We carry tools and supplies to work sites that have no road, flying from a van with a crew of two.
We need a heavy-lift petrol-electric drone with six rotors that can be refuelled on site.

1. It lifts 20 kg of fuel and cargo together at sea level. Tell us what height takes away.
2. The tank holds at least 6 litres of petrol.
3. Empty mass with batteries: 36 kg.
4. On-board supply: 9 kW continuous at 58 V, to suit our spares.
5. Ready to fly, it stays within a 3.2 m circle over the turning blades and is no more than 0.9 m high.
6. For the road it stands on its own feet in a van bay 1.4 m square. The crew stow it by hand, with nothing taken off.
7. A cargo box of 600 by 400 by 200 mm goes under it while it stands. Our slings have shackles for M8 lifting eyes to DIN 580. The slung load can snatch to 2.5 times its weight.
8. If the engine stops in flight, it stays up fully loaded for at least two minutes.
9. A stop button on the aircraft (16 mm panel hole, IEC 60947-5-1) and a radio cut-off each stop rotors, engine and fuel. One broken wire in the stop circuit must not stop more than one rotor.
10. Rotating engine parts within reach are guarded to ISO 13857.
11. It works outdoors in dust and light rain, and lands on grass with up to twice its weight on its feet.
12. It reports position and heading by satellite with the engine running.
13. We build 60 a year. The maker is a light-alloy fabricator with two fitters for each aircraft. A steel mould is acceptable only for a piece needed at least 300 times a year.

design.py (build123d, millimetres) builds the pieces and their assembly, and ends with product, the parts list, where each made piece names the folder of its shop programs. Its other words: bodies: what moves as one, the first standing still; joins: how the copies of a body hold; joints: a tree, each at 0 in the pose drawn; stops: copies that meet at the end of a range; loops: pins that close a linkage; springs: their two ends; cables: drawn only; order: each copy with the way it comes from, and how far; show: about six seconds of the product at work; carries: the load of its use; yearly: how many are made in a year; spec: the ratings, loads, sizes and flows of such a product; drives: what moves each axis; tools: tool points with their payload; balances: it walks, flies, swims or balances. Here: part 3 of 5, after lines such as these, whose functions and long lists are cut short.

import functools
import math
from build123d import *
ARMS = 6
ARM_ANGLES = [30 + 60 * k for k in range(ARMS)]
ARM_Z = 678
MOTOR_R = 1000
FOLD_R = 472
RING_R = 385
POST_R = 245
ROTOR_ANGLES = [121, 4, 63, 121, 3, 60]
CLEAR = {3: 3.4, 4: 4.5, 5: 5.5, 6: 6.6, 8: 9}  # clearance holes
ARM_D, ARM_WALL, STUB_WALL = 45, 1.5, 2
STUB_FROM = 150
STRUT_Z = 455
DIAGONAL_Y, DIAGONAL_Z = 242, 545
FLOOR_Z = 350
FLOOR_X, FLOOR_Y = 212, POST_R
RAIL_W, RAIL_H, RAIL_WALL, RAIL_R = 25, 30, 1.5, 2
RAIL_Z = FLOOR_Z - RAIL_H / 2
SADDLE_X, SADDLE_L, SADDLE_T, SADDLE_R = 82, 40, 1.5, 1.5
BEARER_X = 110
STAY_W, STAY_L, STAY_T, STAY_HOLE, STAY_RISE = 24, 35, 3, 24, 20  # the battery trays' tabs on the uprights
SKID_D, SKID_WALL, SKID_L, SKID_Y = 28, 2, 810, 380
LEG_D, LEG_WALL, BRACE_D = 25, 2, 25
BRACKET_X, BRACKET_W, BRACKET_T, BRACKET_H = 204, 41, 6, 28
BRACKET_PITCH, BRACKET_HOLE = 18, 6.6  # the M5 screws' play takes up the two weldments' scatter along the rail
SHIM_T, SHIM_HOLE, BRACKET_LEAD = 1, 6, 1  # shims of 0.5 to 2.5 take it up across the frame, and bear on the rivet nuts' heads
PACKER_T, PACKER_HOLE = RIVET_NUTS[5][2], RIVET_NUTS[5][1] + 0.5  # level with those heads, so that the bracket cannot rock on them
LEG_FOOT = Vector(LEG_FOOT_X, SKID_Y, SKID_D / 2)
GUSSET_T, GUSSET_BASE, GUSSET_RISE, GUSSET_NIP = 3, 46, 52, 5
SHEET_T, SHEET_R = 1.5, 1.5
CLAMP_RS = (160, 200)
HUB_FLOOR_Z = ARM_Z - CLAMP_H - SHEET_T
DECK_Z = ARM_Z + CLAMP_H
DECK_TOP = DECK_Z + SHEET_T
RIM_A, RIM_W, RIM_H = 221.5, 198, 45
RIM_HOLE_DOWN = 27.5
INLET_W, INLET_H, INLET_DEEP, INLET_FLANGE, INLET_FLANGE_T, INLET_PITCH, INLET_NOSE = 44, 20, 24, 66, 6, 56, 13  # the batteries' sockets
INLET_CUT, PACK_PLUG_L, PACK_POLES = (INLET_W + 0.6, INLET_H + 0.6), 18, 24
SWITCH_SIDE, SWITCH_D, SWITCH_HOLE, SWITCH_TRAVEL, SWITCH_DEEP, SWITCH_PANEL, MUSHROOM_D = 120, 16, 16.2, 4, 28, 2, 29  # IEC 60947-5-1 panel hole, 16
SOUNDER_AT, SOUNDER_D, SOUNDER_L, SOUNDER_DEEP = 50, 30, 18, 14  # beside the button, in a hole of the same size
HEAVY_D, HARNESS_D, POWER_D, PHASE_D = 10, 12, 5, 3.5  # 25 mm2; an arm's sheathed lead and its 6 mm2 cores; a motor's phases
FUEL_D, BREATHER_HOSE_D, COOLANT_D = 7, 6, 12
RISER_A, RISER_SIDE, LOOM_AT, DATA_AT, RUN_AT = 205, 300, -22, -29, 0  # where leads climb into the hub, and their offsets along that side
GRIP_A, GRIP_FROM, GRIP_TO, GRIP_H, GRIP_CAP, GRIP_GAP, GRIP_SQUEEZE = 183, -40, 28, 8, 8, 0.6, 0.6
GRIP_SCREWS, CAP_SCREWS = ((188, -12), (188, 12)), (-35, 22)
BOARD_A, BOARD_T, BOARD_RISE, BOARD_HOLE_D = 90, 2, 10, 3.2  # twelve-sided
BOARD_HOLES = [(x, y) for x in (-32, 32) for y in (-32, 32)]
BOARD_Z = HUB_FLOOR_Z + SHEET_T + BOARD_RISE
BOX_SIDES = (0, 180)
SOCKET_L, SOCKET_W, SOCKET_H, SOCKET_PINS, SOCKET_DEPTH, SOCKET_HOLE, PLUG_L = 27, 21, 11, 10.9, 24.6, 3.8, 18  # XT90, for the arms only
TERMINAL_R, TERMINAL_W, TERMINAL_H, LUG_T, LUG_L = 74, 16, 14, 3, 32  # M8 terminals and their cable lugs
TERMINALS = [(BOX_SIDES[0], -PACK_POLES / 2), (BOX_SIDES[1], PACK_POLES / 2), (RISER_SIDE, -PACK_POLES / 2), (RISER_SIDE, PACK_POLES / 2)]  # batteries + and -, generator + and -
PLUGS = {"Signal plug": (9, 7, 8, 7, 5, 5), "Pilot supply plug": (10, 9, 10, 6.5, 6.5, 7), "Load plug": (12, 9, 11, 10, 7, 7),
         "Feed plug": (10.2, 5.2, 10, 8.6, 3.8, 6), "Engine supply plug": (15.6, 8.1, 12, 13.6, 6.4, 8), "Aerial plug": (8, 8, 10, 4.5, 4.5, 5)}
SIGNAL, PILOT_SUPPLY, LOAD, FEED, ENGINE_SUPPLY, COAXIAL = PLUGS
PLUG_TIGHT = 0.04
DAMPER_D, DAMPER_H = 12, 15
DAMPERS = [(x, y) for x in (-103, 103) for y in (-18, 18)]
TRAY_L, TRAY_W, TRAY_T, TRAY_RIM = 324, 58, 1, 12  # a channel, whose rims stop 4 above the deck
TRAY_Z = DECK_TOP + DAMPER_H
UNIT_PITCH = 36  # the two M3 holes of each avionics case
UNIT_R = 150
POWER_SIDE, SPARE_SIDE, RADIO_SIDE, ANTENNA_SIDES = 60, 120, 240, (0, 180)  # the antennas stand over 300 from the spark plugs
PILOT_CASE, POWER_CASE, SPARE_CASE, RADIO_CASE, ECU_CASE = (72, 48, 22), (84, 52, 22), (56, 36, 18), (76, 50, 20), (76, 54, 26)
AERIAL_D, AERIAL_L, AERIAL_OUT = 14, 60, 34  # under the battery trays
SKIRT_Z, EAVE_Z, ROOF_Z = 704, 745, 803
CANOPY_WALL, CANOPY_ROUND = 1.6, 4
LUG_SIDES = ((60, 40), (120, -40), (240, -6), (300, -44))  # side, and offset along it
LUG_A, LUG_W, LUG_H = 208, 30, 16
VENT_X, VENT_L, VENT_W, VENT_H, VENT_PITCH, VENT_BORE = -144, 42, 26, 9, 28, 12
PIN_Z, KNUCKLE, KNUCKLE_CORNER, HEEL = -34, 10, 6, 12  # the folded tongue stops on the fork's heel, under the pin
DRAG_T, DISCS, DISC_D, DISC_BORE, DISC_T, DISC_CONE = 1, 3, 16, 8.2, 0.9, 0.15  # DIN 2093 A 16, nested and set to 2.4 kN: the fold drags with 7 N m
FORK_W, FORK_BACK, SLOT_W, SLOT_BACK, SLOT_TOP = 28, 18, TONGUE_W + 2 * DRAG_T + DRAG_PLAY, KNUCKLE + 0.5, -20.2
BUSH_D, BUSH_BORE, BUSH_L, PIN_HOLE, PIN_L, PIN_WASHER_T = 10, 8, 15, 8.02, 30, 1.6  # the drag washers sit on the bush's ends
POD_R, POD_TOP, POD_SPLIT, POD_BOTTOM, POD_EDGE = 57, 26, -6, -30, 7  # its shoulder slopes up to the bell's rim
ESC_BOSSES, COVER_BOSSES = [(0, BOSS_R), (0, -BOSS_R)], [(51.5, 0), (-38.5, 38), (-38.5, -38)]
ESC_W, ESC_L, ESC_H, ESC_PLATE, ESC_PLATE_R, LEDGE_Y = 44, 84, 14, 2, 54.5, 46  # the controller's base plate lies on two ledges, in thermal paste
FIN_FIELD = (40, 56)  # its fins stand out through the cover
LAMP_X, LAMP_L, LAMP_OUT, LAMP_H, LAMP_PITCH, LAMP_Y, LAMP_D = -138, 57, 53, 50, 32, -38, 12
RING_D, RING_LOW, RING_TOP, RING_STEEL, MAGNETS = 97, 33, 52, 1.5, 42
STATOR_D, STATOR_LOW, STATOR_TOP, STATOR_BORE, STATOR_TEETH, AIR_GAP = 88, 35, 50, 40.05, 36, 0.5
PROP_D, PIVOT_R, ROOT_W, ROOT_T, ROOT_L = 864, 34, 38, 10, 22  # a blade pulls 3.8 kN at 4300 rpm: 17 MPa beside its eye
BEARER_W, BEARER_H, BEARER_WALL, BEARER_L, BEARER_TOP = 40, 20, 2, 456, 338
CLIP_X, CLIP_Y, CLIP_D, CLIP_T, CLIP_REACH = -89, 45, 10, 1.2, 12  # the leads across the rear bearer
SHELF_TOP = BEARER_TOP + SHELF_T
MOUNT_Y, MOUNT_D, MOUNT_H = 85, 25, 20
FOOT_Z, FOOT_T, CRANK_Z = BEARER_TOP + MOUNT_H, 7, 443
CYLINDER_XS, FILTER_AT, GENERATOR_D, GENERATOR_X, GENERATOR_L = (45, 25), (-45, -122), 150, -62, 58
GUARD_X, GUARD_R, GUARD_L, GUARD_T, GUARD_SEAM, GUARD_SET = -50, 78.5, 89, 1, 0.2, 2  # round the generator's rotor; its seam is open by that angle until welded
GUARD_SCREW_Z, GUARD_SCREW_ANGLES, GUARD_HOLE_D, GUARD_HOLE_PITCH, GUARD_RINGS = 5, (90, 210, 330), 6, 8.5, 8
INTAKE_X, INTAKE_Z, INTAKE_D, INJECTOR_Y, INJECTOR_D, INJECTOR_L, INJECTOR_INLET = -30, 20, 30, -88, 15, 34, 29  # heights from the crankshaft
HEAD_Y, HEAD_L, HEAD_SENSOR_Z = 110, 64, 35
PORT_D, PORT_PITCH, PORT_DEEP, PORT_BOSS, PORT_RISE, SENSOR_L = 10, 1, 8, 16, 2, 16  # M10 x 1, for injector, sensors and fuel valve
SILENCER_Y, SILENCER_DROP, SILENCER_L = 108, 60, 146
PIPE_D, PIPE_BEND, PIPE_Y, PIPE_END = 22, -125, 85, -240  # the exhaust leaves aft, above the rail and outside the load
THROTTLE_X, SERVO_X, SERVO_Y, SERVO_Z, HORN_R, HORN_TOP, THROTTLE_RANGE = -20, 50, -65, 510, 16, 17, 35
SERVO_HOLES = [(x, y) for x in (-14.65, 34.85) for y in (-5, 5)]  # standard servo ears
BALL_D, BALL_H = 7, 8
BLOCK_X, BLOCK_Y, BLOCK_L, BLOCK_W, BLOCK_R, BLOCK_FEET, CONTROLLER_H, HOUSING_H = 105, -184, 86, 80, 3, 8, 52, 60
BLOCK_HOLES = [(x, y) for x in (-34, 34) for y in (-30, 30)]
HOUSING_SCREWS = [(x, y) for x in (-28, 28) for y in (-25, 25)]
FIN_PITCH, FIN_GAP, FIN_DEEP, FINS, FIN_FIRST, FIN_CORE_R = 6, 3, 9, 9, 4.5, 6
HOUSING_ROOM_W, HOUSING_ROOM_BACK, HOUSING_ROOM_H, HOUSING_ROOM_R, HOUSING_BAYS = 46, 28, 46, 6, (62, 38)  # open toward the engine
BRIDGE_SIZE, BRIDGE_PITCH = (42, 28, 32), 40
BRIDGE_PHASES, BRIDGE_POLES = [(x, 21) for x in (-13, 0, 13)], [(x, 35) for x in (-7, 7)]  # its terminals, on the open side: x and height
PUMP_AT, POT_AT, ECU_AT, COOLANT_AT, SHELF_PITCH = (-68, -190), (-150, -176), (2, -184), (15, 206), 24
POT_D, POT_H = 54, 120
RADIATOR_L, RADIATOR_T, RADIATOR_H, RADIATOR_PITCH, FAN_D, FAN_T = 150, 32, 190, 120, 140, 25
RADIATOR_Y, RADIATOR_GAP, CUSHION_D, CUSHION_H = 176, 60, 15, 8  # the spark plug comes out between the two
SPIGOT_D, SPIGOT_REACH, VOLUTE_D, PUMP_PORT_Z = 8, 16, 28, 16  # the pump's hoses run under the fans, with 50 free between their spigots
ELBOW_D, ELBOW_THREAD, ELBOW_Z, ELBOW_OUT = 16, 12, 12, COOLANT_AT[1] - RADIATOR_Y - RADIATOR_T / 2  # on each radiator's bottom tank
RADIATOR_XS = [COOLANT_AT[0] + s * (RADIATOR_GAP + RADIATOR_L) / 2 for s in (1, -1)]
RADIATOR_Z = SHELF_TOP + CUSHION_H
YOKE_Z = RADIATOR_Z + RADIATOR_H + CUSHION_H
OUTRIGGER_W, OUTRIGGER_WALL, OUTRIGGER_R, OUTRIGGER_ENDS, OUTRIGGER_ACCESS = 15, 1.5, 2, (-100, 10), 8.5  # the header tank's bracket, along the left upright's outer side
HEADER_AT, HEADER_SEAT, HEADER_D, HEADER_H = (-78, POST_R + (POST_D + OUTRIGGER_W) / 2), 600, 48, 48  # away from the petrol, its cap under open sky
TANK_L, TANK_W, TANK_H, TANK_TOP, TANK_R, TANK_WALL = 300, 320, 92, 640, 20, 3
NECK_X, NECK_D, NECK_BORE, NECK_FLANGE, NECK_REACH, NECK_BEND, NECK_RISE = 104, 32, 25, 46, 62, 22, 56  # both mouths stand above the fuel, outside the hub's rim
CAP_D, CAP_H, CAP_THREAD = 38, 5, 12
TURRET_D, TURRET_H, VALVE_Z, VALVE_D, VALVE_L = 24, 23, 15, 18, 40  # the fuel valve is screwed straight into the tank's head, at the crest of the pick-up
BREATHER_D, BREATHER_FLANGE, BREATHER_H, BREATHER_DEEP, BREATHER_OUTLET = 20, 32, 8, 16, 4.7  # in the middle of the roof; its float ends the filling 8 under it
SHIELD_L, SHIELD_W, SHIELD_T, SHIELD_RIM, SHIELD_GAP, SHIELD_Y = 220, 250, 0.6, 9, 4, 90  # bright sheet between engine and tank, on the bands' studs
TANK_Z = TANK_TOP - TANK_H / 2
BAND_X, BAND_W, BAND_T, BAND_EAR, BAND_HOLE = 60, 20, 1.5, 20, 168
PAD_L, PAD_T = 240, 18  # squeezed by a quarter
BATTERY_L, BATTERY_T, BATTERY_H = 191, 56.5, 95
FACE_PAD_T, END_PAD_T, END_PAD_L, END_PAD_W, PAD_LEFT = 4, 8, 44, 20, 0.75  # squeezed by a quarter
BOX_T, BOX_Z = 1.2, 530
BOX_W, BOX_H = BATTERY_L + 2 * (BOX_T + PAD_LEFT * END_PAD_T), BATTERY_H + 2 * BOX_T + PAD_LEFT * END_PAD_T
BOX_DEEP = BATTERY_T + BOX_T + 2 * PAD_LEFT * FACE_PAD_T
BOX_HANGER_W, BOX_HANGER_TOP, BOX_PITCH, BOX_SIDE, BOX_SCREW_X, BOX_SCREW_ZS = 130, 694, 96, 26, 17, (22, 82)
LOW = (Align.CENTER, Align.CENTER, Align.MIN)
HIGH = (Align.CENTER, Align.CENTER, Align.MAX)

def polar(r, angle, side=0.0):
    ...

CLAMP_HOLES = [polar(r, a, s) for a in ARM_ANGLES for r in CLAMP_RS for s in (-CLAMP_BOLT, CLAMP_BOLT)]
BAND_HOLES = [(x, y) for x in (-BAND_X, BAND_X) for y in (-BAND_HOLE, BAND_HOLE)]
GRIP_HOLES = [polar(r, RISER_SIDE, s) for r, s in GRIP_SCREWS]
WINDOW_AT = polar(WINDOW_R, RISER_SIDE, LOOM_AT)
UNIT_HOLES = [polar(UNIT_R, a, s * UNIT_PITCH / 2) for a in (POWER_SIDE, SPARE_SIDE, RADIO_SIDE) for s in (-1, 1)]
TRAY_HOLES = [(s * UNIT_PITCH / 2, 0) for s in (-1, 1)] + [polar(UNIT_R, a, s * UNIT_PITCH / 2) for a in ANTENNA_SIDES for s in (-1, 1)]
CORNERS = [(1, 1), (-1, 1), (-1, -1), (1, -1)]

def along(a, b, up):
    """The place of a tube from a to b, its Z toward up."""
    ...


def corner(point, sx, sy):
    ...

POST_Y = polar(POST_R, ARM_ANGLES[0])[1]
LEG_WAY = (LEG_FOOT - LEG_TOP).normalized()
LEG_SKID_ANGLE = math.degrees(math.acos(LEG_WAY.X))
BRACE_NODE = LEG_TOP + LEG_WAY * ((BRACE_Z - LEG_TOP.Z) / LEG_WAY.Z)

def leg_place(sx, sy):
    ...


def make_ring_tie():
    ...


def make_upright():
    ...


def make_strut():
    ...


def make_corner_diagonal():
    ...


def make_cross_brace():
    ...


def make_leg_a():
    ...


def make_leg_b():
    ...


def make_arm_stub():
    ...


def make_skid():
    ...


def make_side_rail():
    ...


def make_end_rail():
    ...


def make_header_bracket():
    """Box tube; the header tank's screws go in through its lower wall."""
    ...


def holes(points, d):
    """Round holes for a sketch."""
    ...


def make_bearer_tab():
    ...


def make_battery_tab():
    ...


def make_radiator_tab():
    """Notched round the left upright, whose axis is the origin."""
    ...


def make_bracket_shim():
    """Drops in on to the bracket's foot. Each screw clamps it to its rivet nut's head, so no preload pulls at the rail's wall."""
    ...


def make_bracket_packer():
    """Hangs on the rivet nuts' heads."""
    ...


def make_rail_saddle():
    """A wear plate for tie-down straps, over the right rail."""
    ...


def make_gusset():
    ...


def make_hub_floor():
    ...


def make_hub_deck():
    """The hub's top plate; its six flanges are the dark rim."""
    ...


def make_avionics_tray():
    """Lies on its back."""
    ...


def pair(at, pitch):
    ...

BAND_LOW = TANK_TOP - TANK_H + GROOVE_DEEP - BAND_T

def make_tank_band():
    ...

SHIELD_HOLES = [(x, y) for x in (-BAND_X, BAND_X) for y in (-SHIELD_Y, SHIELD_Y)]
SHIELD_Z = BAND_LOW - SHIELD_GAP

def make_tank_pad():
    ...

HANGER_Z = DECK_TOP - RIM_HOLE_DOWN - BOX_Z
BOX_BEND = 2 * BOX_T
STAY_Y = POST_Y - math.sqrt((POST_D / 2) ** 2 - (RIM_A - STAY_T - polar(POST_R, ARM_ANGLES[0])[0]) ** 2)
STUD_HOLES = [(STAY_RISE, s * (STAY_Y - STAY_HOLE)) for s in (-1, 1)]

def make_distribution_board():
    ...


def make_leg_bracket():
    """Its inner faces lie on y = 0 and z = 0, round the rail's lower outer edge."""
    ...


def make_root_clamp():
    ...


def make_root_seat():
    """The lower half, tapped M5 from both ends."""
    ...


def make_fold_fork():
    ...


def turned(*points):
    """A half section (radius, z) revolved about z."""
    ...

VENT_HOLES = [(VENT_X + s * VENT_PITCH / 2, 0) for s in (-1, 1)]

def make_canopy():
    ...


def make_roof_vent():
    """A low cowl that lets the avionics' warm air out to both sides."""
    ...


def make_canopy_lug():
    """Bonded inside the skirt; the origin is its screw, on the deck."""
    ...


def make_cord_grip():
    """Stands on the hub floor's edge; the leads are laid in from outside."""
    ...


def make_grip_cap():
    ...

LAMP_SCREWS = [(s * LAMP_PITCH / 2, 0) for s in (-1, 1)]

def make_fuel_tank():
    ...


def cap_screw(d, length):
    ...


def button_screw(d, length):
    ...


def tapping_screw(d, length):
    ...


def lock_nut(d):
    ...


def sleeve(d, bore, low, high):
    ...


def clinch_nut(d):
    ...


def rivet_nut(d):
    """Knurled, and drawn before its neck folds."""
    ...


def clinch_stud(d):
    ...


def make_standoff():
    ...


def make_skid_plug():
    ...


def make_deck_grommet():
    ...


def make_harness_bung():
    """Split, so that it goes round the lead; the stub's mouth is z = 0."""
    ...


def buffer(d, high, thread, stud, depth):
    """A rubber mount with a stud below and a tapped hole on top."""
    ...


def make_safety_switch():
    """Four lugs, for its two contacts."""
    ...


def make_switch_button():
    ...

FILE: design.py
def make_sounder():
    """A short horn on a threaded stem."""
    r, stem = SOUNDER_D / 2, SWITCH_D / 2
    return turned((0, -SOUNDER_DEEP), (stem, -SOUNDER_DEEP), (stem, 0), (r, 0), (r, SOUNDER_L - 2), (r - 2, SOUNDER_L), (6, SOUNDER_L), (6, SOUNDER_L - 6), (0, SOUNDER_L - 6))


def make_switch_nut():
    with BuildPart() as nut:
        with BuildSketch(Plane.XY.offset(-SWITCH_PANEL)):
            RegularPolygon(9.5, 6, major_radius=False)
        extrude(amount=-3)
        Hole(SWITCH_D / 2 + 0.04)
    return nut.part


# ================================================================ bought units
def make_stator():
    """Laminations with 36 wound teeth."""
    mid, stack = (STATOR_LOW + STATOR_TOP) / 2, STATOR_TOP - STATOR_LOW
    with BuildPart() as stator:
        add(sleeve(STATOR_D, STATOR_BORE, STATOR_LOW, STATOR_TOP))
        with Locations((0, 0, mid)):
            with PolarLocations(35.5, STATOR_TEETH):
                Box(12, 4.6, stack + 6)
    return stator.part


def make_magnet_ring():
    inner, steel = STATOR_D / 2 + AIR_GAP, RING_D / 2 - RING_STEEL
    with BuildPart() as ring:
        with BuildSketch(Plane.XY.offset(RING_LOW)):
            Circle(RING_D / 2)
            Circle(steel, mode=Mode.SUBTRACT)
            with PolarLocations(inner, MAGNETS):
                Rectangle(steel - inner + 0.3, 5.6, align=(Align.MIN, Align.CENTER))
        extrude(amount=RING_TOP - RING_LOW)
    return ring.part


def make_speed_controller():
    with BuildPart() as esc:
        with BuildSketch():
            Circle(ESC_PLATE_R)
            Rectangle(ESC_W, 2 * POD_R, mode=Mode.INTERSECT)
            add(holes(ESC_BOSSES, CLEAR[3]), mode=Mode.SUBTRACT)
        extrude(amount=-ESC_PLATE)
        Box(ESC_W, ESC_L, ESC_H, align=HIGH)
        with Locations((0, 0, -ESC_H)):
            with GridLocations((FIN_FIELD[0] - 1) / 9, 0, 10, 1):
                Box(1, FIN_FIELD[1], POD_SPLIT - POD_BOTTOM - ESC_H + 2, align=HIGH)
    return esc.part


def make_navigation_lamp():
    with BuildPart() as lamp:
        Cylinder(8, 3, align=HIGH)
        fillet(lamp.edges().group_by(Axis.Z)[0], 2.5)
        Cylinder(LAMP_D / 2, 10, align=LOW)
    return lamp.part


def keyed(width, high):
    """The section of a connector, with two corners cut for its polarity."""
    with BuildSketch() as section:
        Rectangle(width, high)
        chamfer(section.vertices().group_by(Axis.X)[-1], high / 4)
    return section.sketch


def jack(size, side, x):
    """A socket in one long side (1 or -1) of a case; z points out."""
    return Plane((x, side * size[1] / 2, size[2] / 2), x_dir=(1, 0, 0), z_dir=(0, side, 0)).location


# each socket: the plug that it takes, and its place
PILOT_JACKS = {"supply": (PILOT_SUPPLY, jack(PILOT_CASE, 1, 26)), "first bus": (SIGNAL, jack(PILOT_CASE, 1, 6)), "spare supply": (PILOT_SUPPLY, jack(PILOT_CASE, 1, -26)),
               **{name: (SIGNAL, jack(PILOT_CASE, -1, x)) for name, x in zip(("engine", "front pack", "second bus", "rear pack", "radio"), range(26, -27, -13))},
               **{name: (SIGNAL, Plane((s * PILOT_CASE[0] / 2, 0, PILOT_CASE[2] / 2), x_dir=(0, 1, 0), z_dir=(s, 0, 0)).location)
                  for name, s in (("front antenna", 1), ("rear antenna", -1))}}
POWER_JACKS = {"feed": (FEED, jack(POWER_CASE, 1, 0)), "pilot": (PILOT_SUPPLY, jack(POWER_CASE, 1, 16)), "engine": (ENGINE_SUPPLY, jack(POWER_CASE, 1, -28))}
SPARE_JACKS = {"feed": (FEED, jack(SPARE_CASE, 1, 0)), "pilot": (PILOT_SUPPLY, jack(SPARE_CASE, 1, 16))}
RADIO_JACKS = {name: (kind, jack(RADIO_CASE, 1, x)) for name, kind, x in (("pilot", SIGNAL, -8), ("cut-off", SIGNAL, 6), ("front aerial", COAXIAL, 24), ("rear aerial", COAXIAL, -24))}
ECU_ROWS = {17: (("fans", LOAD), ("coolant pump", LOAD), ("crank", SIGNAL), ("air", SIGNAL), ("generator", SIGNAL)),
            0: (("pump", LOAD), ("injector", LOAD), ("coolant", SIGNAL), ("servo", SIGNAL), ("run", SIGNAL)),
            -17: (("pot", LOAD), ("valve", LOAD), ("level", SIGNAL), ("data", SIGNAL), ("supply", ENGINE_SUPPLY))}
ECU_JACKS = {name: (kind, Pos(x, y, ECU_CASE[2]) * Rot(0, 0, 90)) for y, row in ECU_ROWS.items() for x, (name, kind) in zip(range(-28, 29, 14), row)}
GATE_JACK = (SIGNAL, Plane((0, BLOCK_W / 2, BLOCK_FEET + CONTROLLER_H - 7), x_dir=(1, 0, 0), z_dir=(0, 1, 0)).location)


def nose(kind, more=0.0):
    width, high = [size + more for size in PLUGS[kind][3:5]]
    with BuildSketch() as section:
        if kind == COAXIAL:
            Circle(width / 2)
        else:
            add(keyed(width, high))
    return section.sketch


def socket_room(kind, place):
    with BuildPart() as room:
        extrude(place * nose(kind), amount=-PLUGS[kind][5])
    return room.part


def cable_plug(kind):
    width, high, length, *_, deep = PLUGS[kind]
    with BuildPart() as plug:
        with BuildSketch():
            if kind == COAXIAL:
                RegularPolygon(width / 2, 6, major_radius=False)
            else:
                Rectangle(width, high)
        extrude(amount=length)
        extrude(nose(kind, PLUG_TIGHT), amount=0.5 - deep)
    return plug.part


def case(length, width, high, pitch, thread, sockets=()):
    """A closed case with two tapped holes in its floor, and keyed sockets."""
    with BuildPart() as box:
        with BuildSketch():
            RectangleRounded(length, width, 4)
        extrude(amount=high)
        chamfer(box.edges().group_by(Axis.Z)[-1], 1.5)
        extrude(holes(pair((0, 0), pitch), thread), amount=8, mode=Mode.SUBTRACT)
        for socket in sockets:
            add(socket_room(*socket), mode=Mode.SUBTRACT)
    return box.part


def make_flight_controller():
    return case(*PILOT_CASE, UNIT_PITCH, 3, PILOT_JACKS.values())


def make_power_module():
    return case(*POWER_CASE, UNIT_PITCH, 3, POWER_JACKS.values())


def make_flight_power_module():
    return case(*SPARE_CASE, UNIT_PITCH, 3, SPARE_JACKS.values())


def make_radio():
    return case(*RADIO_CASE, UNIT_PITCH, 3, RADIO_JACKS.values())


def make_aerial():
    """A sleeve dipole; its lead leaves the side of its foot."""
    with BuildPart() as aerial:
        add(turned((0, 8), (2, 8), (2, 0), (AERIAL_D / 2, 0), (AERIAL_D / 2, 12), (AERIAL_D / 2 - 2, AERIAL_L), (0, AERIAL_L)))
        fillet(aerial.edges().group_by(Axis.Z)[-1], 3)
    return aerial.part


def make_satellite_antenna():
    with BuildPart() as antenna:
        Cylinder(30, 18, align=LOW)
        fillet(antenna.edges().group_by(Axis.Z)[-1], 8)
        extrude(holes(pair((0, 0), UNIT_PITCH), 3), amount=8, mode=Mode.SUBTRACT)
    return antenna.part


def make_power_socket():
    """Its mouth lies on x = 0, at the board's edge."""
    with BuildPart() as socket:
        Box(SOCKET_L, SOCKET_W, SOCKET_H, align=(Align.MAX, Align.CENTER, Align.MIN))
        extrude(Pos(0, 0, SOCKET_H / 2) * (Plane.YZ * keyed(SOCKET_W - 2.4, SOCKET_H - 2.4)), amount=-11, mode=Mode.SUBTRACT)
    return socket.part


def make_power_plug():
    with BuildPart() as plug:
        extrude(Plane.YZ * keyed(SOCKET_W, SOCKET_H - 0.4), amount=PLUG_L)
        extrude(Plane.YZ * keyed(SOCKET_W - 2.36, SOCKET_H - 2.36), amount=-10.5)
    return plug.part


def make_power_terminal():
    with BuildPart() as terminal:
        Box(TERMINAL_W, TERMINAL_W, TERMINAL_H, align=LOW)
        with Locations((0, 0, TERMINAL_H)):
            Hole(8 / 2, TERMINAL_H - 2)
    return terminal.part


def make_cable_lug():
    """A tube lug, 25 mm2, M8; its barrel points along x."""
    with BuildPart() as lug:
        with BuildSketch():
            Circle(TERMINAL_W / 2)
            Rectangle(LUG_L / 2, HEAVY_D, align=(Align.MIN, Align.CENTER))
        extrude(amount=LUG_T)
        with Locations(Location((LUG_L, 0, HEAVY_D / 2), (0, -90, 0))):
            Cylinder(HEAVY_D / 2 + 0.5, LUG_L - 12, align=LOW)
        Hole(8.4 / 2)
    return lug.part


def make_battery_socket():
    """Its flange lies inside the rim, whose outer face is x = 0."""
    with BuildPart() as socket:
        Box(INLET_DEEP, INLET_W, INLET_H, align=(Align.MAX, Align.CENTER, Align.CENTER))
        with BuildSketch(Plane.YZ.offset(-SHEET_T)):
            RectangleRounded(INLET_FLANGE, INLET_H, 3)
            add(holes(pair((0, 0), INLET_PITCH), 3), mode=Mode.SUBTRACT)
        extrude(amount=-INLET_FLANGE_T)
        extrude(Plane.YZ * keyed(INLET_W - 4, INLET_H - 4), amount=-INLET_NOSE - 0.5, mode=Mode.SUBTRACT)
    return socket.part


def make_battery_plug():
    with BuildPart() as plug:
        extrude(Plane.YZ * keyed(INLET_W, INLET_H), amount=PACK_PLUG_L)
        extrude(Plane.YZ * keyed(INLET_W - 3.96, INLET_H - 3.96), amount=-INLET_NOSE)
    return plug.part


def make_battery():
    with BuildPart() as battery:
        Box(BATTERY_H, BATTERY_L, BATTERY_T, align=(Align.MIN, Align.CENTER, Align.MIN))
        fillet(battery.edges().filter_by(Axis.Y), 4)
    return battery.part


# the tapped ports and the guard's seats, about the crankshaft's origin; z points out of each
INJECTOR_PORT = Pos(INTAKE_X, INJECTOR_Y, INTAKE_Z + INTAKE_D / 2 + PORT_RISE)
AIR_PORT = Pos(INTAKE_X + INTAKE_D / 2 + PORT_RISE, INJECTOR_Y, INTAKE_Z) * Rot(0, 90, 0)
COOLANT_PORT = Pos(CYLINDER_XS[0] - HEAD_L / 2 - PORT_RISE, -HEAD_Y, HEAD_SENSOR_Z) * Rot(0, -90, 0)
ENGINE_PORTS = [INJECTOR_PORT, AIR_PORT, COOLANT_PORT]
GUARD_PLACE = Pos(GUARD_X, 0, 0) * Rot(0, -90, 0) * Rot(0, 0, 90)

GUARD_SEATS = [GUARD_PLACE * Rot(0, 0, a) * Pos(GUARD_R, 0, GUARD_SCREW_Z) * Rot(0, 90, 0) for a in GUARD_SCREW_ANGLES]


def make_engine():
    """Boxer twin with its generator's stator, intake and silencers; the origin is on the crankshaft."""
    foot, servo = FOOT_Z - CRANK_Z, SERVO_Z - CRANK_Z
    with BuildPart() as engine:
        with Locations(Location((GENERATOR_X + 2, 0, 0), (0, 90, 0))):
            add(turned((0, -40), (50, -40), (50, 0), (GENERATOR_D / 2, 0), (GENERATOR_D / 2, 10), (47, 18), (47, 150), (30, 166), (30, 200), (22, 208), (0, 208)))
        for x, s in zip(CYLINDER_XS, (-1, 1)):
            with Locations(Location((x, 0, 0), (-90 * s, 0, 0))):
                Cylinder(34, 100, align=LOW)
                Cylinder(8, 141, align=LOW)  # spark plug cap
            with BuildPart() as head:
                with Locations((x, s * HEAD_Y, 12)):
                    Box(HEAD_L, 48, 100)
                fillet(head.edges(), 20)
            with BuildPart() as silencer:
                with Locations(Location((0, s * SILENCER_Y, -SILENCER_DROP), (0, 90, 0))):
                    Cylinder(24, SILENCER_L)
                fillet(silencer.edges().filter_by(GeomType.CIRCLE), 10)
            with Locations((x, s * 106, -30)):
                Cylinder(13, 30, align=HIGH)
            with BuildLine(Plane.XY.offset(-SILENCER_DROP)) as pipe:
                FilletPolyline((0, s * SILENCER_Y), (PIPE_BEND, s * SILENCER_Y), (PIPE_BEND - 2 * (SILENCER_Y - PIPE_Y), s * PIPE_Y), (PIPE_END, s * PIPE_Y), radius=2 * PIPE_D)
            with BuildSketch(Plane.YZ):
                with Locations((s * SILENCER_Y, -SILENCER_DROP)):
                    Circle(PIPE_D / 2)
            sweep(path=pipe.line)
            with Locations(Location((PIPE_END, s * PIPE_Y, -SILENCER_DROP), (0, 90, 0))):
                Cylinder(PIPE_D / 2 - 1, 50, align=LOW, mode=Mode.SUBTRACT)
        with BuildPart() as air_filter:
            with Locations((*FILTER_AT, 16)):
                Box(48, 42, 88)
            chamfer(air_filter.edges(), 11)
        with Locations(Location((INTAKE_X, -30, INTAKE_Z), (90, 0, 0))):
            Cylinder(INTAKE_D / 2, 82, align=LOW)
        with Locations(*ENGINE_PORTS):
            Cylinder(PORT_BOSS / 2, PORT_DEEP, align=HIGH)
            Cylinder(PORT_D / 2, PORT_DEEP + 2, align=HIGH, mode=Mode.SUBTRACT)
        with BuildPart() as guard_bosses:
            with Locations(*GUARD_SEATS):
                Box(2 * GUARD_SCREW_Z, 2 * GUARD_SCREW_Z, 6, align=HIGH)
            with Locations(GUARD_PLACE):
                Cylinder(GUARD_R, GUARD_L, mode=Mode.INTERSECT)
        with Locations(*GUARD_SEATS):
            Cylinder(4 / 2, 10, align=HIGH, mode=Mode.SUBTRACT)
        with Locations((THROTTLE_X, SERVO_Y, 15)):
            Cylinder(11, servo - 5, align=LOW)
        with Locations((THROTTLE_X, SERVO_Y, servo + 10)):
            Cylinder(3.03, 30, align=HIGH, mode=Mode.SUBTRACT)
        for x in sorted({x for x, _ in SERVO_HOLES}):
            with Locations((SERVO_X + x, SERVO_Y, servo)):
                Box(8, 20, servo - 10, align=HIGH)
        with Locations((SERVO_X + 10, SERVO_Y, 10)):
            Box(57, 20, 10, align=LOW)
        extrude(Pos(SERVO_X, SERVO_Y, servo) * holes(SERVO_HOLES, 4), amount=-10, mode=Mode.SUBTRACT)
        with BuildSketch(Plane.XY.offset(foot)):
            with Locations((0, -MOUNT_Y + 12), (0, MOUNT_Y - 12)):
                Rectangle(2 * BEARER_X, 12)
            with GridLocations(2 * BEARER_X, 2 * MOUNT_Y, 2, 2):
                Circle(15)
                Circle(CLEAR[6] / 2, mode=Mode.SUBTRACT)
        extrude(amount=FOOT_T)
        with BuildSketch(Plane.YZ.offset(-45), Plane.YZ.offset(75)):
            Polygon((-MOUNT_Y + 6, foot + 1), (MOUNT_Y - 6, foot + 1), (30, -20), (-30, -20), align=None)
        extrude(amount=6)
    return engine.part


def screw_in(d, length):
    """A body on a short thread, with flats for the spanner."""
    with BuildPart() as body:
        Cylinder(PORT_D / 2, PORT_DEEP - 1, align=HIGH)
        with BuildSketch():
            RegularPolygon(7, 6, major_radius=False)
        extrude(amount=5)
        with Locations((0, 0, 5)):
            Cylinder(d / 2, length - 5, align=LOW)
        chamfer(body.edges().group_by(Axis.Z)[-1], 1)
    return body.part


def make_injector():
    return screw_in(INJECTOR_D, INJECTOR_L)


def make_air_sensor():
    return screw_in(12, SENSOR_L)


def make_coolant_sensor():
    return screw_in(10, SENSOR_L)


def make_fuel_valve():
    return screw_in(VALVE_D, VALVE_L)


def make_generator_rotor():
    r = GENERATOR_D / 2
    with BuildPart() as rotor:
        add(turned((50.5, 0), (r, 0), (r, GENERATOR_L - 8), (r - 8, GENERATOR_L), (16, GENERATOR_L), (12, GENERATOR_L + 12), (0, GENERATOR_L + 12), (0, 38.2), (50.5, 38.2)))
        with PolarLocations(36, 6):
            Hole(10)
    return rotor.part


def lever(shaft_low):
    with BuildPart() as part:
        with BuildSketch(Plane.XY.offset(HORN_TOP)):
            with Locations((0, HORN_R / 2)):
                SlotCenterToCenter(HORN_R, 9, rotation=90)
        extrude(amount=-4)
        with Locations((0, 0, HORN_TOP)):
            Cylinder(3, HORN_TOP - shaft_low, align=HIGH)
        with Locations((0, HORN_R)):
            Hole(3 / 2)
    return part.part


def make_throttle_lever():
    return lever(-20)


def make_servo_horn():
    return lever(8)


def make_servo_case():
    with BuildPart() as servo:
        with Locations((10.1, 0, 10)):
            Box(40.4, 20, 36.7, align=HIGH)
        with BuildSketch():
            with Locations((10.1, 0)):
                RectangleRounded(54.5, 20, 1.6)
            add(holes(SERVO_HOLES, 4.4), mode=Mode.SUBTRACT)
        extrude(amount=2.5)
        Cylinder(6.5, 11.6, align=LOW)
        with Locations((0, 0, 8)):
            Cylinder(3.03, 5, align=LOW, mode=Mode.SUBTRACT)
    return servo.part


def make_link_rod():
    span = SERVO_X - THROTTLE_X
    with BuildPart() as rod:
        with Locations(Rot(0, 90, 0)):
            Cylinder(1.5, span, align=LOW)
        with Locations((0, 0), (span, 0)):
            Cylinder(5.5, 4)
            Sphere(BALL_D / 2 + 0.03, mode=Mode.SUBTRACT)
    return rod.part


def make_link_ball():
    with BuildPart() as ball:
        Sphere(BALL_D / 2)
        Cylinder(2.4, BALL_H)
        Hole(3.1 / 2)
    return ball.part


def make_generator_controller():
    with BuildPart() as controller:
        with BuildSketch(Plane.XY.offset(BLOCK_FEET)):
            RectangleRounded(BLOCK_L, BLOCK_W, BLOCK_R)
        extrude(amount=CONTROLLER_H)
        with BuildSketch(*[Plane.XY.offset(BLOCK_FEET + z) for z in range(5, 36, FIN_PITCH)]):
            Rectangle(BLOCK_L + 2, BLOCK_W + 2)
            RectangleRounded(BLOCK_L - 4, BLOCK_W - 4, 3, mode=Mode.SUBTRACT)
        extrude(amount=2, mode=Mode.SUBTRACT)
        add(socket_room(*GATE_JACK), mode=Mode.SUBTRACT)
        extrude(holes(BLOCK_HOLES, 12), amount=BLOCK_FEET)
        extrude(holes(BLOCK_HOLES, 4), amount=BLOCK_FEET, mode=Mode.SUBTRACT)
        extrude(Pos(0, 0, BLOCK_FEET + CONTROLLER_H) * holes(HOUSING_SCREWS, 5), amount=-13, mode=Mode.SUBTRACT)
    return controller.part


def make_bridge_rectifier():
    """It hangs from its base plate; its five screw terminals face +y."""
    with BuildPart() as bridge:
        with BuildSketch():
            RectangleRounded(BRIDGE_SIZE[0], BRIDGE_PITCH + 10, 5)
            add(holes([(0, s * BRIDGE_PITCH / 2) for s in (-1, 1)], CLEAR[4]), mode=Mode.SUBTRACT)
        extrude(amount=-3)
        Box(*BRIDGE_SIZE, align=HIGH)
        with Locations(*[Location((x, BRIDGE_SIZE[1] / 2, z - HOUSING_ROOM_H), (-90, 0, 0)) for x, z in BRIDGE_PHASES + BRIDGE_POLES]):
            Cylinder(HEAVY_D / 2 + 0.5, 2, align=LOW)
    return bridge.part


def make_fuel_pump():
    """Pump with its filter bowl and regulator."""
    with BuildPart() as pump:
        add(case(40, 44, 46, SHELF_PITCH, 4))
        with Locations((0, 0, 46)):
            Cylinder(16, 44, align=LOW)
    return pump.part


def make_swirl_pot():
    """With its lift pump inside; the air that comes in goes back to the tank from its top."""
    with BuildPart() as pot:
        Cylinder(POT_D / 2, POT_H, align=LOW)
        fillet(pot.edges().group_by(Axis.Z)[-1], 6)
        extrude(holes(pair((0, 0), SHELF_PITCH), 4), amount=8, mode=Mode.SUBTRACT)
    return pot.part


def make_engine_controller():
    return case(*ECU_CASE, SHELF_PITCH, 4, ECU_JACKS.values())


def make_coolant_pump():
    """In line, with a spigot at each side."""
    with BuildPart() as pump:
        add(case(38, 32, 9.5, SHELF_PITCH, 4))
        with Locations((0, 0, 9.5)):
            Cylinder(VOLUTE_D / 2, 50, align=LOW)
        with Locations(Location((0, 0, PUMP_PORT_Z), (0, 90, 0))):
            Cylinder(SPIGOT_D / 2, VOLUTE_D + 2 * SPIGOT_REACH)
    return pump.part


def make_radiator_elbow():
    """It swivels on its thread; its spigot points along x."""
    with BuildPart() as elbow:
        Cylinder(ELBOW_THREAD / 2, PORT_DEEP - 1, align=HIGH)
        Cylinder(ELBOW_D / 2, ELBOW_OUT + COOLANT_D / 2 + 1, align=LOW)
        with Locations(Location((0, 0, ELBOW_OUT), (0, 90, 0))):
            Cylinder(SPIGOT_D / 2, ELBOW_D / 2 + SPIGOT_REACH, align=LOW)
    return elbow.part


RADIATOR_PORT = Location((0, RADIATOR_T / 2, ELBOW_Z), (-90, 0, 0))


def make_radiator():
    """Core with its two tanks; the fan on its +y side draws outward."""
    with BuildPart() as radiator:
        Box(RADIATOR_L, RADIATOR_T, RADIATOR_H, align=LOW)
        fillet(radiator.edges().filter_by(Axis.X), 4)
        for z, depth in ((0, 11), (RADIATOR_H, -11)):
            extrude(Pos(0, 0, z) * holes(pair((0, 0), RADIATOR_PITCH), 4), amount=depth, mode=Mode.SUBTRACT)
        with Locations(*[(0, -RADIATOR_T / 2, z) for z in range(31, RADIATOR_H - 25, 8)]):
            Box(RADIATOR_L - 10, 6, 4, mode=Mode.SUBTRACT)
        with Locations((0, RADIATOR_T / 2, RADIATOR_H / 2)):
            Box(FAN_D, FAN_T, FAN_D, align=(Align.CENTER, Align.MIN, Align.CENTER))
        with BuildSketch(Plane.XZ.offset(-RADIATOR_T / 2 - FAN_T)):
            with Locations((0, RADIATOR_H / 2)):
                Circle(FAN_D / 2 - 4)
                Circle(24, mode=Mode.SUBTRACT)
        extrude(amount=6, mode=Mode.SUBTRACT)
        with Locations(RADIATOR_PORT):
            Cylinder(ELBOW_THREAD / 2, PORT_DEEP, align=HIGH, mode=Mode.SUBTRACT)
    return radiator.part


def make_header_tank():
    """With its pressure cap."""
    with BuildPart() as tank:
        Cylinder(HEADER_D / 2, HEADER_H, align=LOW)
        fillet(tank.edges().group_by(Axis.Z)[-1], 5)
        Cylinder(16, HEADER_H + 10, align=LOW)
        extrude(holes(pair((0, 0), SHELF_PITCH), 4), amount=8, mode=Mode.SUBTRACT)
    return tank.part


def make_tank_neck():
    """An elbow; its flange lies on the tank's wall, x = 0, and its mouth faces up."""
    with BuildPart() as neck:
        with BuildLine(Plane.XZ) as path:
            FilletPolyline((0, 0), (NECK_REACH, 0), (NECK_REACH, NECK_RISE), radius=NECK_BEND)
        with BuildSketch(Plane.YZ):
            Circle(NECK_D / 2)
            Circle(NECK_BORE / 2, mode=Mode.SUBTRACT)
        sweep(path=path.line)
        with Locations(Rot(0, 90, 0)):
            add(sleeve(NECK_FLANGE, NECK_BORE, 0, 4))
    return neck.part


def make_filler_cap():
    with BuildPart() as cap:
        add(turned((0, 0), (NECK_D / 2, 0), (NECK_D / 2, -CAP_THREAD), (CAP_D / 2, -CAP_THREAD), (CAP_D / 2, CAP_H - 1), (CAP_D / 2 - 1, CAP_H), (0, CAP_H)))
        with PolarLocations(CAP_D / 2 + 1, 12):
            Cylinder(2, 4 * CAP_THREAD, mode=Mode.SUBTRACT)
    return cap.part


VALVE_PORT = Location((0, -TURRET_D / 2, VALVE_Z), (90, 0, 0))


def make_tank_stopper():
    """A head under a screw collar; it carries the pick-up, the level sensor and the return, which ends above the fuel."""
    with BuildPart() as head:
        add(turned((0, -CAP_THREAD), (NECK_BORE / 2 - 0.3, -CAP_THREAD), (NECK_BORE / 2 - 0.3, 0), (NECK_D / 2, 0), (NECK_D / 2, -CAP_THREAD), (CAP_D / 2, -CAP_THREAD),
                   (CAP_D / 2, CAP_H), (TURRET_D / 2 - 1, CAP_H), (TURRET_D / 2 - 1, TURRET_H), (0, TURRET_H)))
        with Locations(VALVE_PORT):
            Cylinder(7, PORT_DEEP, align=HIGH)
            Cylinder(PORT_D / 2, PORT_DEEP, align=HIGH, mode=Mode.SUBTRACT)
    return head.part


def make_tank_vent():
    """Its flange lies on the roof, z = 0; the float hangs below, and the hose leaves the side of its cap."""
    r = BREATHER_D / 2
    return turned((0, -BREATHER_DEEP), (r - 1, -BREATHER_DEEP), (r - 0.1, 1 - BREATHER_DEEP), (r - 0.1, 0), (BREATHER_FLANGE / 2, 0), (BREATHER_FLANGE / 2, 1.5), (r, 1.5),
                  (r, BREATHER_H), (0, BREATHER_H))


# ================================================================ places
FLIP = Rot(180, 0, 0)
EVERY = range(ARMS)
arm_at = [Rot(0, 0, a) * Pos(0, 0, ARM_Z) for a in ARM_ANGLES]
fold_at = [p * Pos(FOLD_R, 0, 0) for p in arm_at]
pod_at = [p * Pos(MOTOR_R, 0, 0) for p in arm_at]
rotor_at = [Pos(p.position) * Rot(0, 0, a) for p, a in zip(pod_at, ROTOR_ANGLES)]
pivot_at = [[p * Rot(0, 0, a) * Pos(PIVOT_R, 0, 0) for a in (0, 180)] for p in rotor_at]
bracket_at = [Pos(sx * BRACKET_X, sy * (FLOOR_Y + RAIL_W / 2 + PACKER_T + SHIM_T), FLOOR_Z - RAIL_H) * Rot(0, 0, 90 - 90 * sy) for sx, sy in CORNERS]
bracket_hole_at = [p * Pos(s * BRACKET_PITCH / 2, 0, RAIL_H / 2) * Rot(-90, 0, 0) for p in bracket_at for s in (-1, 1)]
box_at = [Rot(0, 0, a) * Plane((RIM_A, 0, BOX_Z), x_dir=(0, 0, 1), z_dir=(1, 0, 0)).location for a in BOX_SIDES]
stud_at = [p * Pos(x, y, 0) for p in box_at for x, y in STUD_HOLES]
end_pad_at = [p * Pos(BOX_H / 2, s * (BOX_W / 2 - BOX_T), BOX_BEND + END_PAD_W / 2) * Rot(90 * s, 0, 0) for p in box_at for s in (-1, 1)]
ledge_pad_at = [p * Pos(BOX_T, s * BATTERY_L / 3, BOX_DEEP / 2) * Rot(0, 90, 0) for p in box_at for s in (-1, 1)]
inlet_at = [Rot(0, 0, a) * Pos(RIM_A, 0, DECK_TOP - RIM_HOLE_DOWN) for a in BOX_SIDES]
clip_at = [Pos(CLIP_X, s * CLIP_Y, BEARER_TOP) * Rot(0, 0, 180) for s in (-1, 1)]
lamp_nut_at = [p * Pos(LAMP_X + x, -ARM_D / 2, 0) * Rot(90, 0, 0) for p in pod_at for x, _ in LAMP_SCREWS]
pivot_axis_at = [p * Pos(0, 0, PIN_Z) * Rot(-90, 0, 0) for p in fold_at]
pin_at = [p * Pos(0, 0, FORK_W / 2 + DISCS * DISC_T + DISC_CONE - PIN_L) for p in pivot_axis_at]
fold_washer_at = [p * Pos(0, 0, -FORK_W / 2) * FLIP for p in pivot_axis_at]
box_hole_at = [p * Pos(x, s * BOX_W / 2, BOX_SCREW_X) * Rot(-90 * s, 0, 0) for p in box_at for x in BOX_SCREW_ZS for s in (-1, 1)]
hanger_at = [p * Pos(HANGER_Z, s * BOX_PITCH / 2, 0) for p in box_at for s in (-1, 1)]
lug_at = [Rot(0, 0, a) * Pos(LUG_A, s, DECK_TOP) for a, s in LUG_SIDES]
socket_at = [Rot(0, 0, a) * Pos(BOARD_A, 0, BOARD_Z + BOARD_T) for a in ARM_ANGLES]
terminal_at = [Rot(0, 0, a) * Pos(TERMINAL_R, s, BOARD_Z + BOARD_T) for a, s in TERMINALS]
grip_at = Rot(0, 0, RISER_SIDE) * Pos(0, 0, HUB_FLOOR_Z + SHEET_T)
aerial_at = [p * Pos(0, 0, AERIAL_OUT) * Rot(0, -90, 0) for p in box_at]
neck_at = [Rot(0, 0, a) * Pos(TANK_W / 2, -NECK_X, TANK_Z) for a in (90, 270)]
mouth_at = [p * Pos(NECK_REACH, 0, NECK_RISE) for p in neck_at]
pilot_at = Pos(0, 0, TRAY_Z + TRAY_T)
valve_at = mouth_at[1] * VALVE_PORT
engine_at = Pos(0, 0, CRANK_Z)
injector_at, air_sensor_at, coolant_sensor_at = [engine_at * port for port in ENGINE_PORTS]
guard_at, guard_screw_at = engine_at * GUARD_PLACE, [engine_at * seat * Pos(0, 0, GUARD_T) for seat in GUARD_SEATS]
radiator_at = [Pos(x, RADIATOR_Y, RADIATOR_Z) for x in RADIATOR_XS]
elbow_at = [p * RADIATOR_PORT * Rot(0, 0, turn) for p, turn in zip(radiator_at, (180, 0))]
header_screw_at = [Pos(x, y, HEADER_SEAT - OUTRIGGER_WALL) * FLIP for x, y in pair(HEADER_AT, SHELF_PITCH)]
switch_at = Rot(0, 0, SWITCH_SIDE) * Pos(RIM_A, 0, DECK_TOP - RIM_HOLE_DOWN) * Rot(0, 90, 0)
sounder_at = switch_at * Pos(0, SOUNDER_AT, 0)
block_at = Pos(BLOCK_X, BLOCK_Y, SHELF_TOP)
housing_at = block_at * Pos(0, 0, BLOCK_FEET + CONTROLLER_H)
LINK_Z = SERVO_Z + HORN_TOP + BALL_H / 2
link_at = [Pos(x, SERVO_Y + HORN_R, LINK_Z) for x in (SERVO_X, THROTTLE_X)]


def unit_at(side):
    return Rot(0, 0, side) * Pos(UNIT_R, 0, DECK_TOP) * Rot(0, 0, 90)


JACKS = {(unit_name, name): (kind, place * socket) for unit_name, place, sockets in (
    ("pilot", pilot_at, PILOT_JACKS), ("power", unit_at(POWER_SIDE), POWER_JACKS), ("spare", unit_at(SPARE_SIDE), SPARE_JACKS), ("radio", unit_at(RADIO_SIDE), RADIO_JACKS),
    ("engine", Pos(*ECU_AT, SHELF_TOP), ECU_JACKS), ("generator", block_at, {"gates": GATE_JACK})) for name, (kind, socket) in sockets.items()}


def plugged(kind):
    """The places of one kind of plug, by unit and socket."""
    return {key: place for key, (its_kind, place) in JACKS.items() if its_kind == kind}


def square(x, y):
    return [(sx * x, sy * y) for sx, sy in CORNERS]


def gusset_place(sy):
    """In the plane of a front leg and its skid, in the angle behind the leg."""
    a = math.radians(LEG_SKID_ANGLE)
    back, rise = Vector(-1, 0, 0), -corner(LEG_WAY, 1, sy)
    normal = back.cross(rise).normalized()
    origin = corner(LEG_FOOT, 1, sy) + (back * (LEG_D / 2) + rise * (SKID_D / 2)) / math.sin(a)
    return Plane(origin - normal * GUSSET_T / 2, x_dir=back, z_dir=normal).location


def node(r, k, z):
    return Vector(*polar(r, ARM_ANGLES[k % ARMS]), z)


def copies(piece, places):
    return [place * piece for place in places]


if __name__ == "__main__":
    assembly = Compound(children=[
        *copies(make_side_rail(), [Rot(0, 0, a) * Pos(0, FLOOR_Y, RAIL_Z) for a in (0, 180)]),  # Side rail
        *copies(make_end_rail(), [Rot(0, 0, a) * Pos(0, FLOOR_X, RAIL_Z) for a in (-90, 90)]),  # End rail
        *copies(make_bearer_tab(), [Pos(x, y, SHELF_TOP) * Rot(0, 0, 180 * (y > 0)) for x, y in square(BEARER_X, FLOOR_Y - RAIL_W / 2)]),  # Bearer tab
        Pos(SADDLE_X, SADDLE_R - FLOOR_Y - RAIL_W / 2, FLOOR_Z + SADDLE_T) * Rot(0, 0, -90) * FLIP * make_rail_saddle(),  # Rail saddle-1
        *copies(make_upright(), [along(node(POST_R, k, FLOOR_Z), node(POST_R, k, ARM_Z), node(1, k, 0)) for k in EVERY]),  # Upright
        *copies(make_battery_tab(), [p * Pos(STAY_RISE, s * STAY_Y, -STAY_T) * Rot(0, 0, 90 + 90 * s) for p in box_at for s in (-1, 1)]),  # Battery tab
        Pos(0, POST_R, YOKE_Z - STAY_T) * Rot(0, 0, 90) * make_radiator_tab(),  # Radiator tab-1
        Pos(0, HEADER_AT[1], HEADER_SEAT - OUTRIGGER_W / 2) * make_header_bracket(),  # Header bracket-1
        *copies(make_arm_stub(), [p * Pos(STUB_FROM, 0, 0) for p in arm_at]),  # Arm stub
        *copies(make_ring_tie(), [along(node(RING_R, k, ARM_Z), node(RING_R, k + 1, ARM_Z), -node(1, k, 0)) for k in EVERY]),  # Ring tie
        *copies(make_strut(), [along(node(POST_R, k, STRUT_Z), node(RING_R, k, ARM_Z), node(1, k, 0)) for k in EVERY]),  # Strut
        *copies(make_corner_diagonal(), [along((s * FLOOR_X, s * DIAGONAL_Y, FLOOR_Z), (s * FLOOR_X, s * POST_Y, DIAGONAL_Z), (0, 0, 1)) for s in (1, -1)]),  # Corner diagonal
        *copies(make_fold_fork(), fold_at),  # Fold fork
        *copies(rivet_nut(5), [p * Pos(0, 0, -PACKER_T - SHIM_T) for p in bracket_hole_at]),  # Rivet nut
        *copies(make_leg_bracket(), bracket_at),  # Leg bracket
        *copies(make_bracket_packer(), [p * Pos(0, -SHIM_T, 0) * Rot(90, 0, 0) for p in bracket_at]),  # Bracket packer
        *copies(make_bracket_shim(), [p * Rot(90, 0, 0) for p in bracket_at]),  # Bracket shim
        *copies(button_screw(5, 25), [p * Pos(0, 0, BRACKET_T) for p in bracket_hole_at]),  # Bracket screw
        *copies(make_leg_a(), [leg_place(1, 1), leg_place(-1, -1)]),  # Leg A
        *copies(make_leg_b(), [leg_place(-1, 1), leg_place(1, -1)]),  # Leg B
        *copies(make_cross_brace(), [along(corner(BRACE_NODE, s, -1), corner(BRACE_NODE, s, 1), corner(-LEG_WAY, s, 0)) for s in (1, -1)]),  # Cross brace
        *copies(make_skid(), [Pos(-SKID_L / 2, s * SKID_Y, SKID_D / 2) for s in (1, -1)]),  # Skid
        *copies(make_gusset(), [gusset_place(s) for s in (1, -1)]),  # Gusset
        *copies(make_skid_plug(), [Pos(x, y, SKID_D / 2) * Rot(0, math.copysign(90, x), 0) for x, y in square(SKID_L / 2, SKID_Y)]),  # Skid plug
        Pos(0, 0, HUB_FLOOR_Z) * make_hub_floor(),  # Hub floor-1
        Pos(0, 0, DECK_Z) * make_hub_deck(),  # Hub deck-1
        Pos(*WINDOW_AT, DECK_TOP) * make_deck_grommet(),  # Deck grommet-1
        *copies(make_root_seat(), [p * Pos(r, 0, 0) * Rot(180, 0, 90) for p in arm_at for r in CLAMP_RS]),  # Root seat
        *copies(button_screw(5, 10), [Pos(x, y, HUB_FLOOR_Z) * FLIP for x, y in CLAMP_HOLES]),  # Seat screw
        *copies(make_root_clamp(), [p * Pos(r, 0, 0) * Rot(0, 0, 90) for p in arm_at for r in CLAMP_RS]),  # Root clamp
        *copies(button_screw(5, 40), [Pos(x, y, DECK_TOP) for x, y in CLAMP_HOLES]),  # Clamp bolt
        *copies(make_harness_bung(), [p * Pos(STUB_FROM, 0, 0) * Rot(0, -90, 0) for p in arm_at]),  # Harness bung
        grip_at * make_cord_grip(),  # Cord grip-1
        grip_at * make_grip_cap(),  # Grip cap-1
        *copies(tapping_screw(2.9, 16), [grip_at * Pos(RISER_A + GRIP_CAP, y, GRIP_H / 2) * Rot(0, 90, 0) for y in CAP_SCREWS]),  # Grip cap screw
        *copies(tapping_screw(2.9, 9.5), [Pos(x, y, HUB_FLOOR_Z) * FLIP for x, y in GRIP_HOLES]),  # Grip screw
        *copies(clinch_nut(5), [Pos(x, y, HUB_FLOOR_Z + SHEET_T) for x, y in BAND_HOLES] + [p * Pos(0, 0, -SHEET_T) * FLIP for p in hanger_at]),  # Hub clinch nut
        *copies(make_standoff(), [Pos(x, y, HUB_FLOOR_Z + SHEET_T) for x, y in BOARD_HOLES]),  # Standoff
        *copies(cap_screw(3, 6), [Pos(x, y, HUB_FLOOR_Z) * FLIP for x, y in BOARD_HOLES] + [Pos(x, y, BOARD_Z + BOARD_T) for x, y in BOARD_HOLES]),  # Board screw
        Pos(0, 0, BOARD_Z) * make_distribution_board(),  # Distribution board-1
        *copies(make_power_socket(), socket_at),  # Power socket
        *copies(make_power_plug(), [p * Pos(0, 0, SOCKET_H / 2) for p in socket_at]),  # Power plug
        *copies(make_power_terminal(), terminal_at),  # Power terminal
        *copies(make_cable_lug(), [p * Pos(0, 0, TERMINAL_H) for p in terminal_at]),  # Cable lug
        *copies(button_screw(8, 12), [p * Pos(0, 0, TERMINAL_H + LUG_T) for p in terminal_at]),  # Terminal screw
        unit_at(POWER_SIDE) * make_power_module(),  # Power module-1

        unit_at(SPARE_SIDE) * make_flight_power_module(),  # Flight power module-1
        unit_at(RADIO_SIDE) * make_radio(),  # Radio-1
        *copies(make_satellite_antenna(), [pilot_at * Rot(0, 0, a) * Pos(UNIT_R, 0, 0) * Rot(0, 0, 90) for a in ANTENNA_SIDES]),  # Satellite antenna
        *copies(cap_screw(3, 8), [Pos(x, y, DECK_Z) * FLIP for x, y in UNIT_HOLES] + [Pos(x, y, TRAY_Z) * FLIP for x, y in TRAY_HOLES]),  # Avionics screw
        *copies(buffer(DAMPER_D, DAMPER_H, 3, 8, 5), [Pos(x, y, DECK_TOP) for x, y in DAMPERS]),  # Tray damper
        *copies(lock_nut(3), [Pos(x, y, DECK_Z) * FLIP for x, y in DAMPERS]),  # Damper nut
        pilot_at * FLIP * make_avionics_tray(),  # Avionics tray-1
        *copies(cap_screw(3, 5), [Pos(x, y, TRAY_Z + TRAY_T) for x, y in DAMPERS]),  # Tray screw
        pilot_at * make_flight_controller(),  # Flight controller-1
        *copies(cable_plug(SIGNAL), plugged(SIGNAL).values()),  # Signal plug
        *copies(cable_plug(PILOT_SUPPLY), plugged(PILOT_SUPPLY).values()),  # Pilot supply plug
        *copies(cable_plug(LOAD), plugged(LOAD).values()),  # Load plug
        *copies(cable_plug(FEED), plugged(FEED).values()),  # Feed plug
        *copies(cable_plug(ENGINE_SUPPLY), plugged(ENGINE_SUPPLY).values()),  # Engine supply plug
        *copies(cable_plug(COAXIAL), plugged(COAXIAL).values()),  # Aerial plug
        switch_at * make_safety_switch(),  # Safety switch-1
        switch_at * make_switch_button(),  # Switch button-1
        switch_at * Pos(0, 0, SWITCH_PANEL - SHEET_T) * make_switch_nut(),  # Switch nut-1
        sounder_at * make_sounder(),  # Sounder-1
        sounder_at * Pos(0, 0, SWITCH_PANEL - SHEET_T) * make_switch_nut(),  # Sounder nut-1
        *copies(make_battery_socket(), inlet_at),  # Battery socket
        *copies(button_screw(3, 8), [p * Pos(0, y, 0) * Rot(0, 90, 0) for p in inlet_at for y, _ in pair((0, 0), INLET_PITCH)]),  # Socket screw
        *copies(make_battery_plug(), inlet_at),  # Battery plug
        Pos(0, 0, SKIRT_Z) * make_canopy(),  # Canopy-1
        *copies(make_canopy_lug(), lug_at),  # Canopy lug
        *copies(sleeve(5, 4, -6, 0), [p * FLIP for p in lug_at]),  # Lug insert
        *copies(cap_screw(4, 10), [p * Pos(0, 0, -SHEET_T) * FLIP for p in lug_at]),  # Canopy screw
        Pos(VENT_X, 0, ROOF_Z) * make_roof_vent(),  # Roof vent-1
        *copies(tapping_screw(2.9, 9.5), [Pos(x, y, ROOF_Z - CANOPY_WALL) * FLIP for x, y in VENT_HOLES]),  # Vent screw
        Pos(0, 0, TANK_Z) * make_fuel_tank(),  # Fuel tank-1
        *copies(make_tank_neck(), neck_at),  # Tank neck
        mouth_at[0] * make_filler_cap(),  # Filler cap-1
        mouth_at[1] * make_tank_stopper(),  # Tank stopper-1
        valve_at * make_fuel_valve(),  # Fuel valve-1
        Pos(0, 0, TANK_TOP) * make_tank_vent(),  # Tank vent-1
        *copies(make_tank_pad(), [Pos(x, 0, HUB_FLOOR_Z - PAD_T) for x in (-BAND_X, BAND_X)]),  # Tank pad
        *copies(make_tank_band(), [Pos(x, 0, BAND_LOW) * Rot(0, 0, 90) for x in (-BAND_X, BAND_X)]),  # Tank band
        *copies(clinch_stud(4), [Pos(x, y, BAND_LOW + BAND_T) * FLIP for x, y in SHIELD_HOLES]),  # Shield stud
        *copies(sleeve(8, 4.3, 0, SHIELD_GAP), [Pos(x, y, SHIELD_Z) for x, y in SHIELD_HOLES]),  # Shield spacer
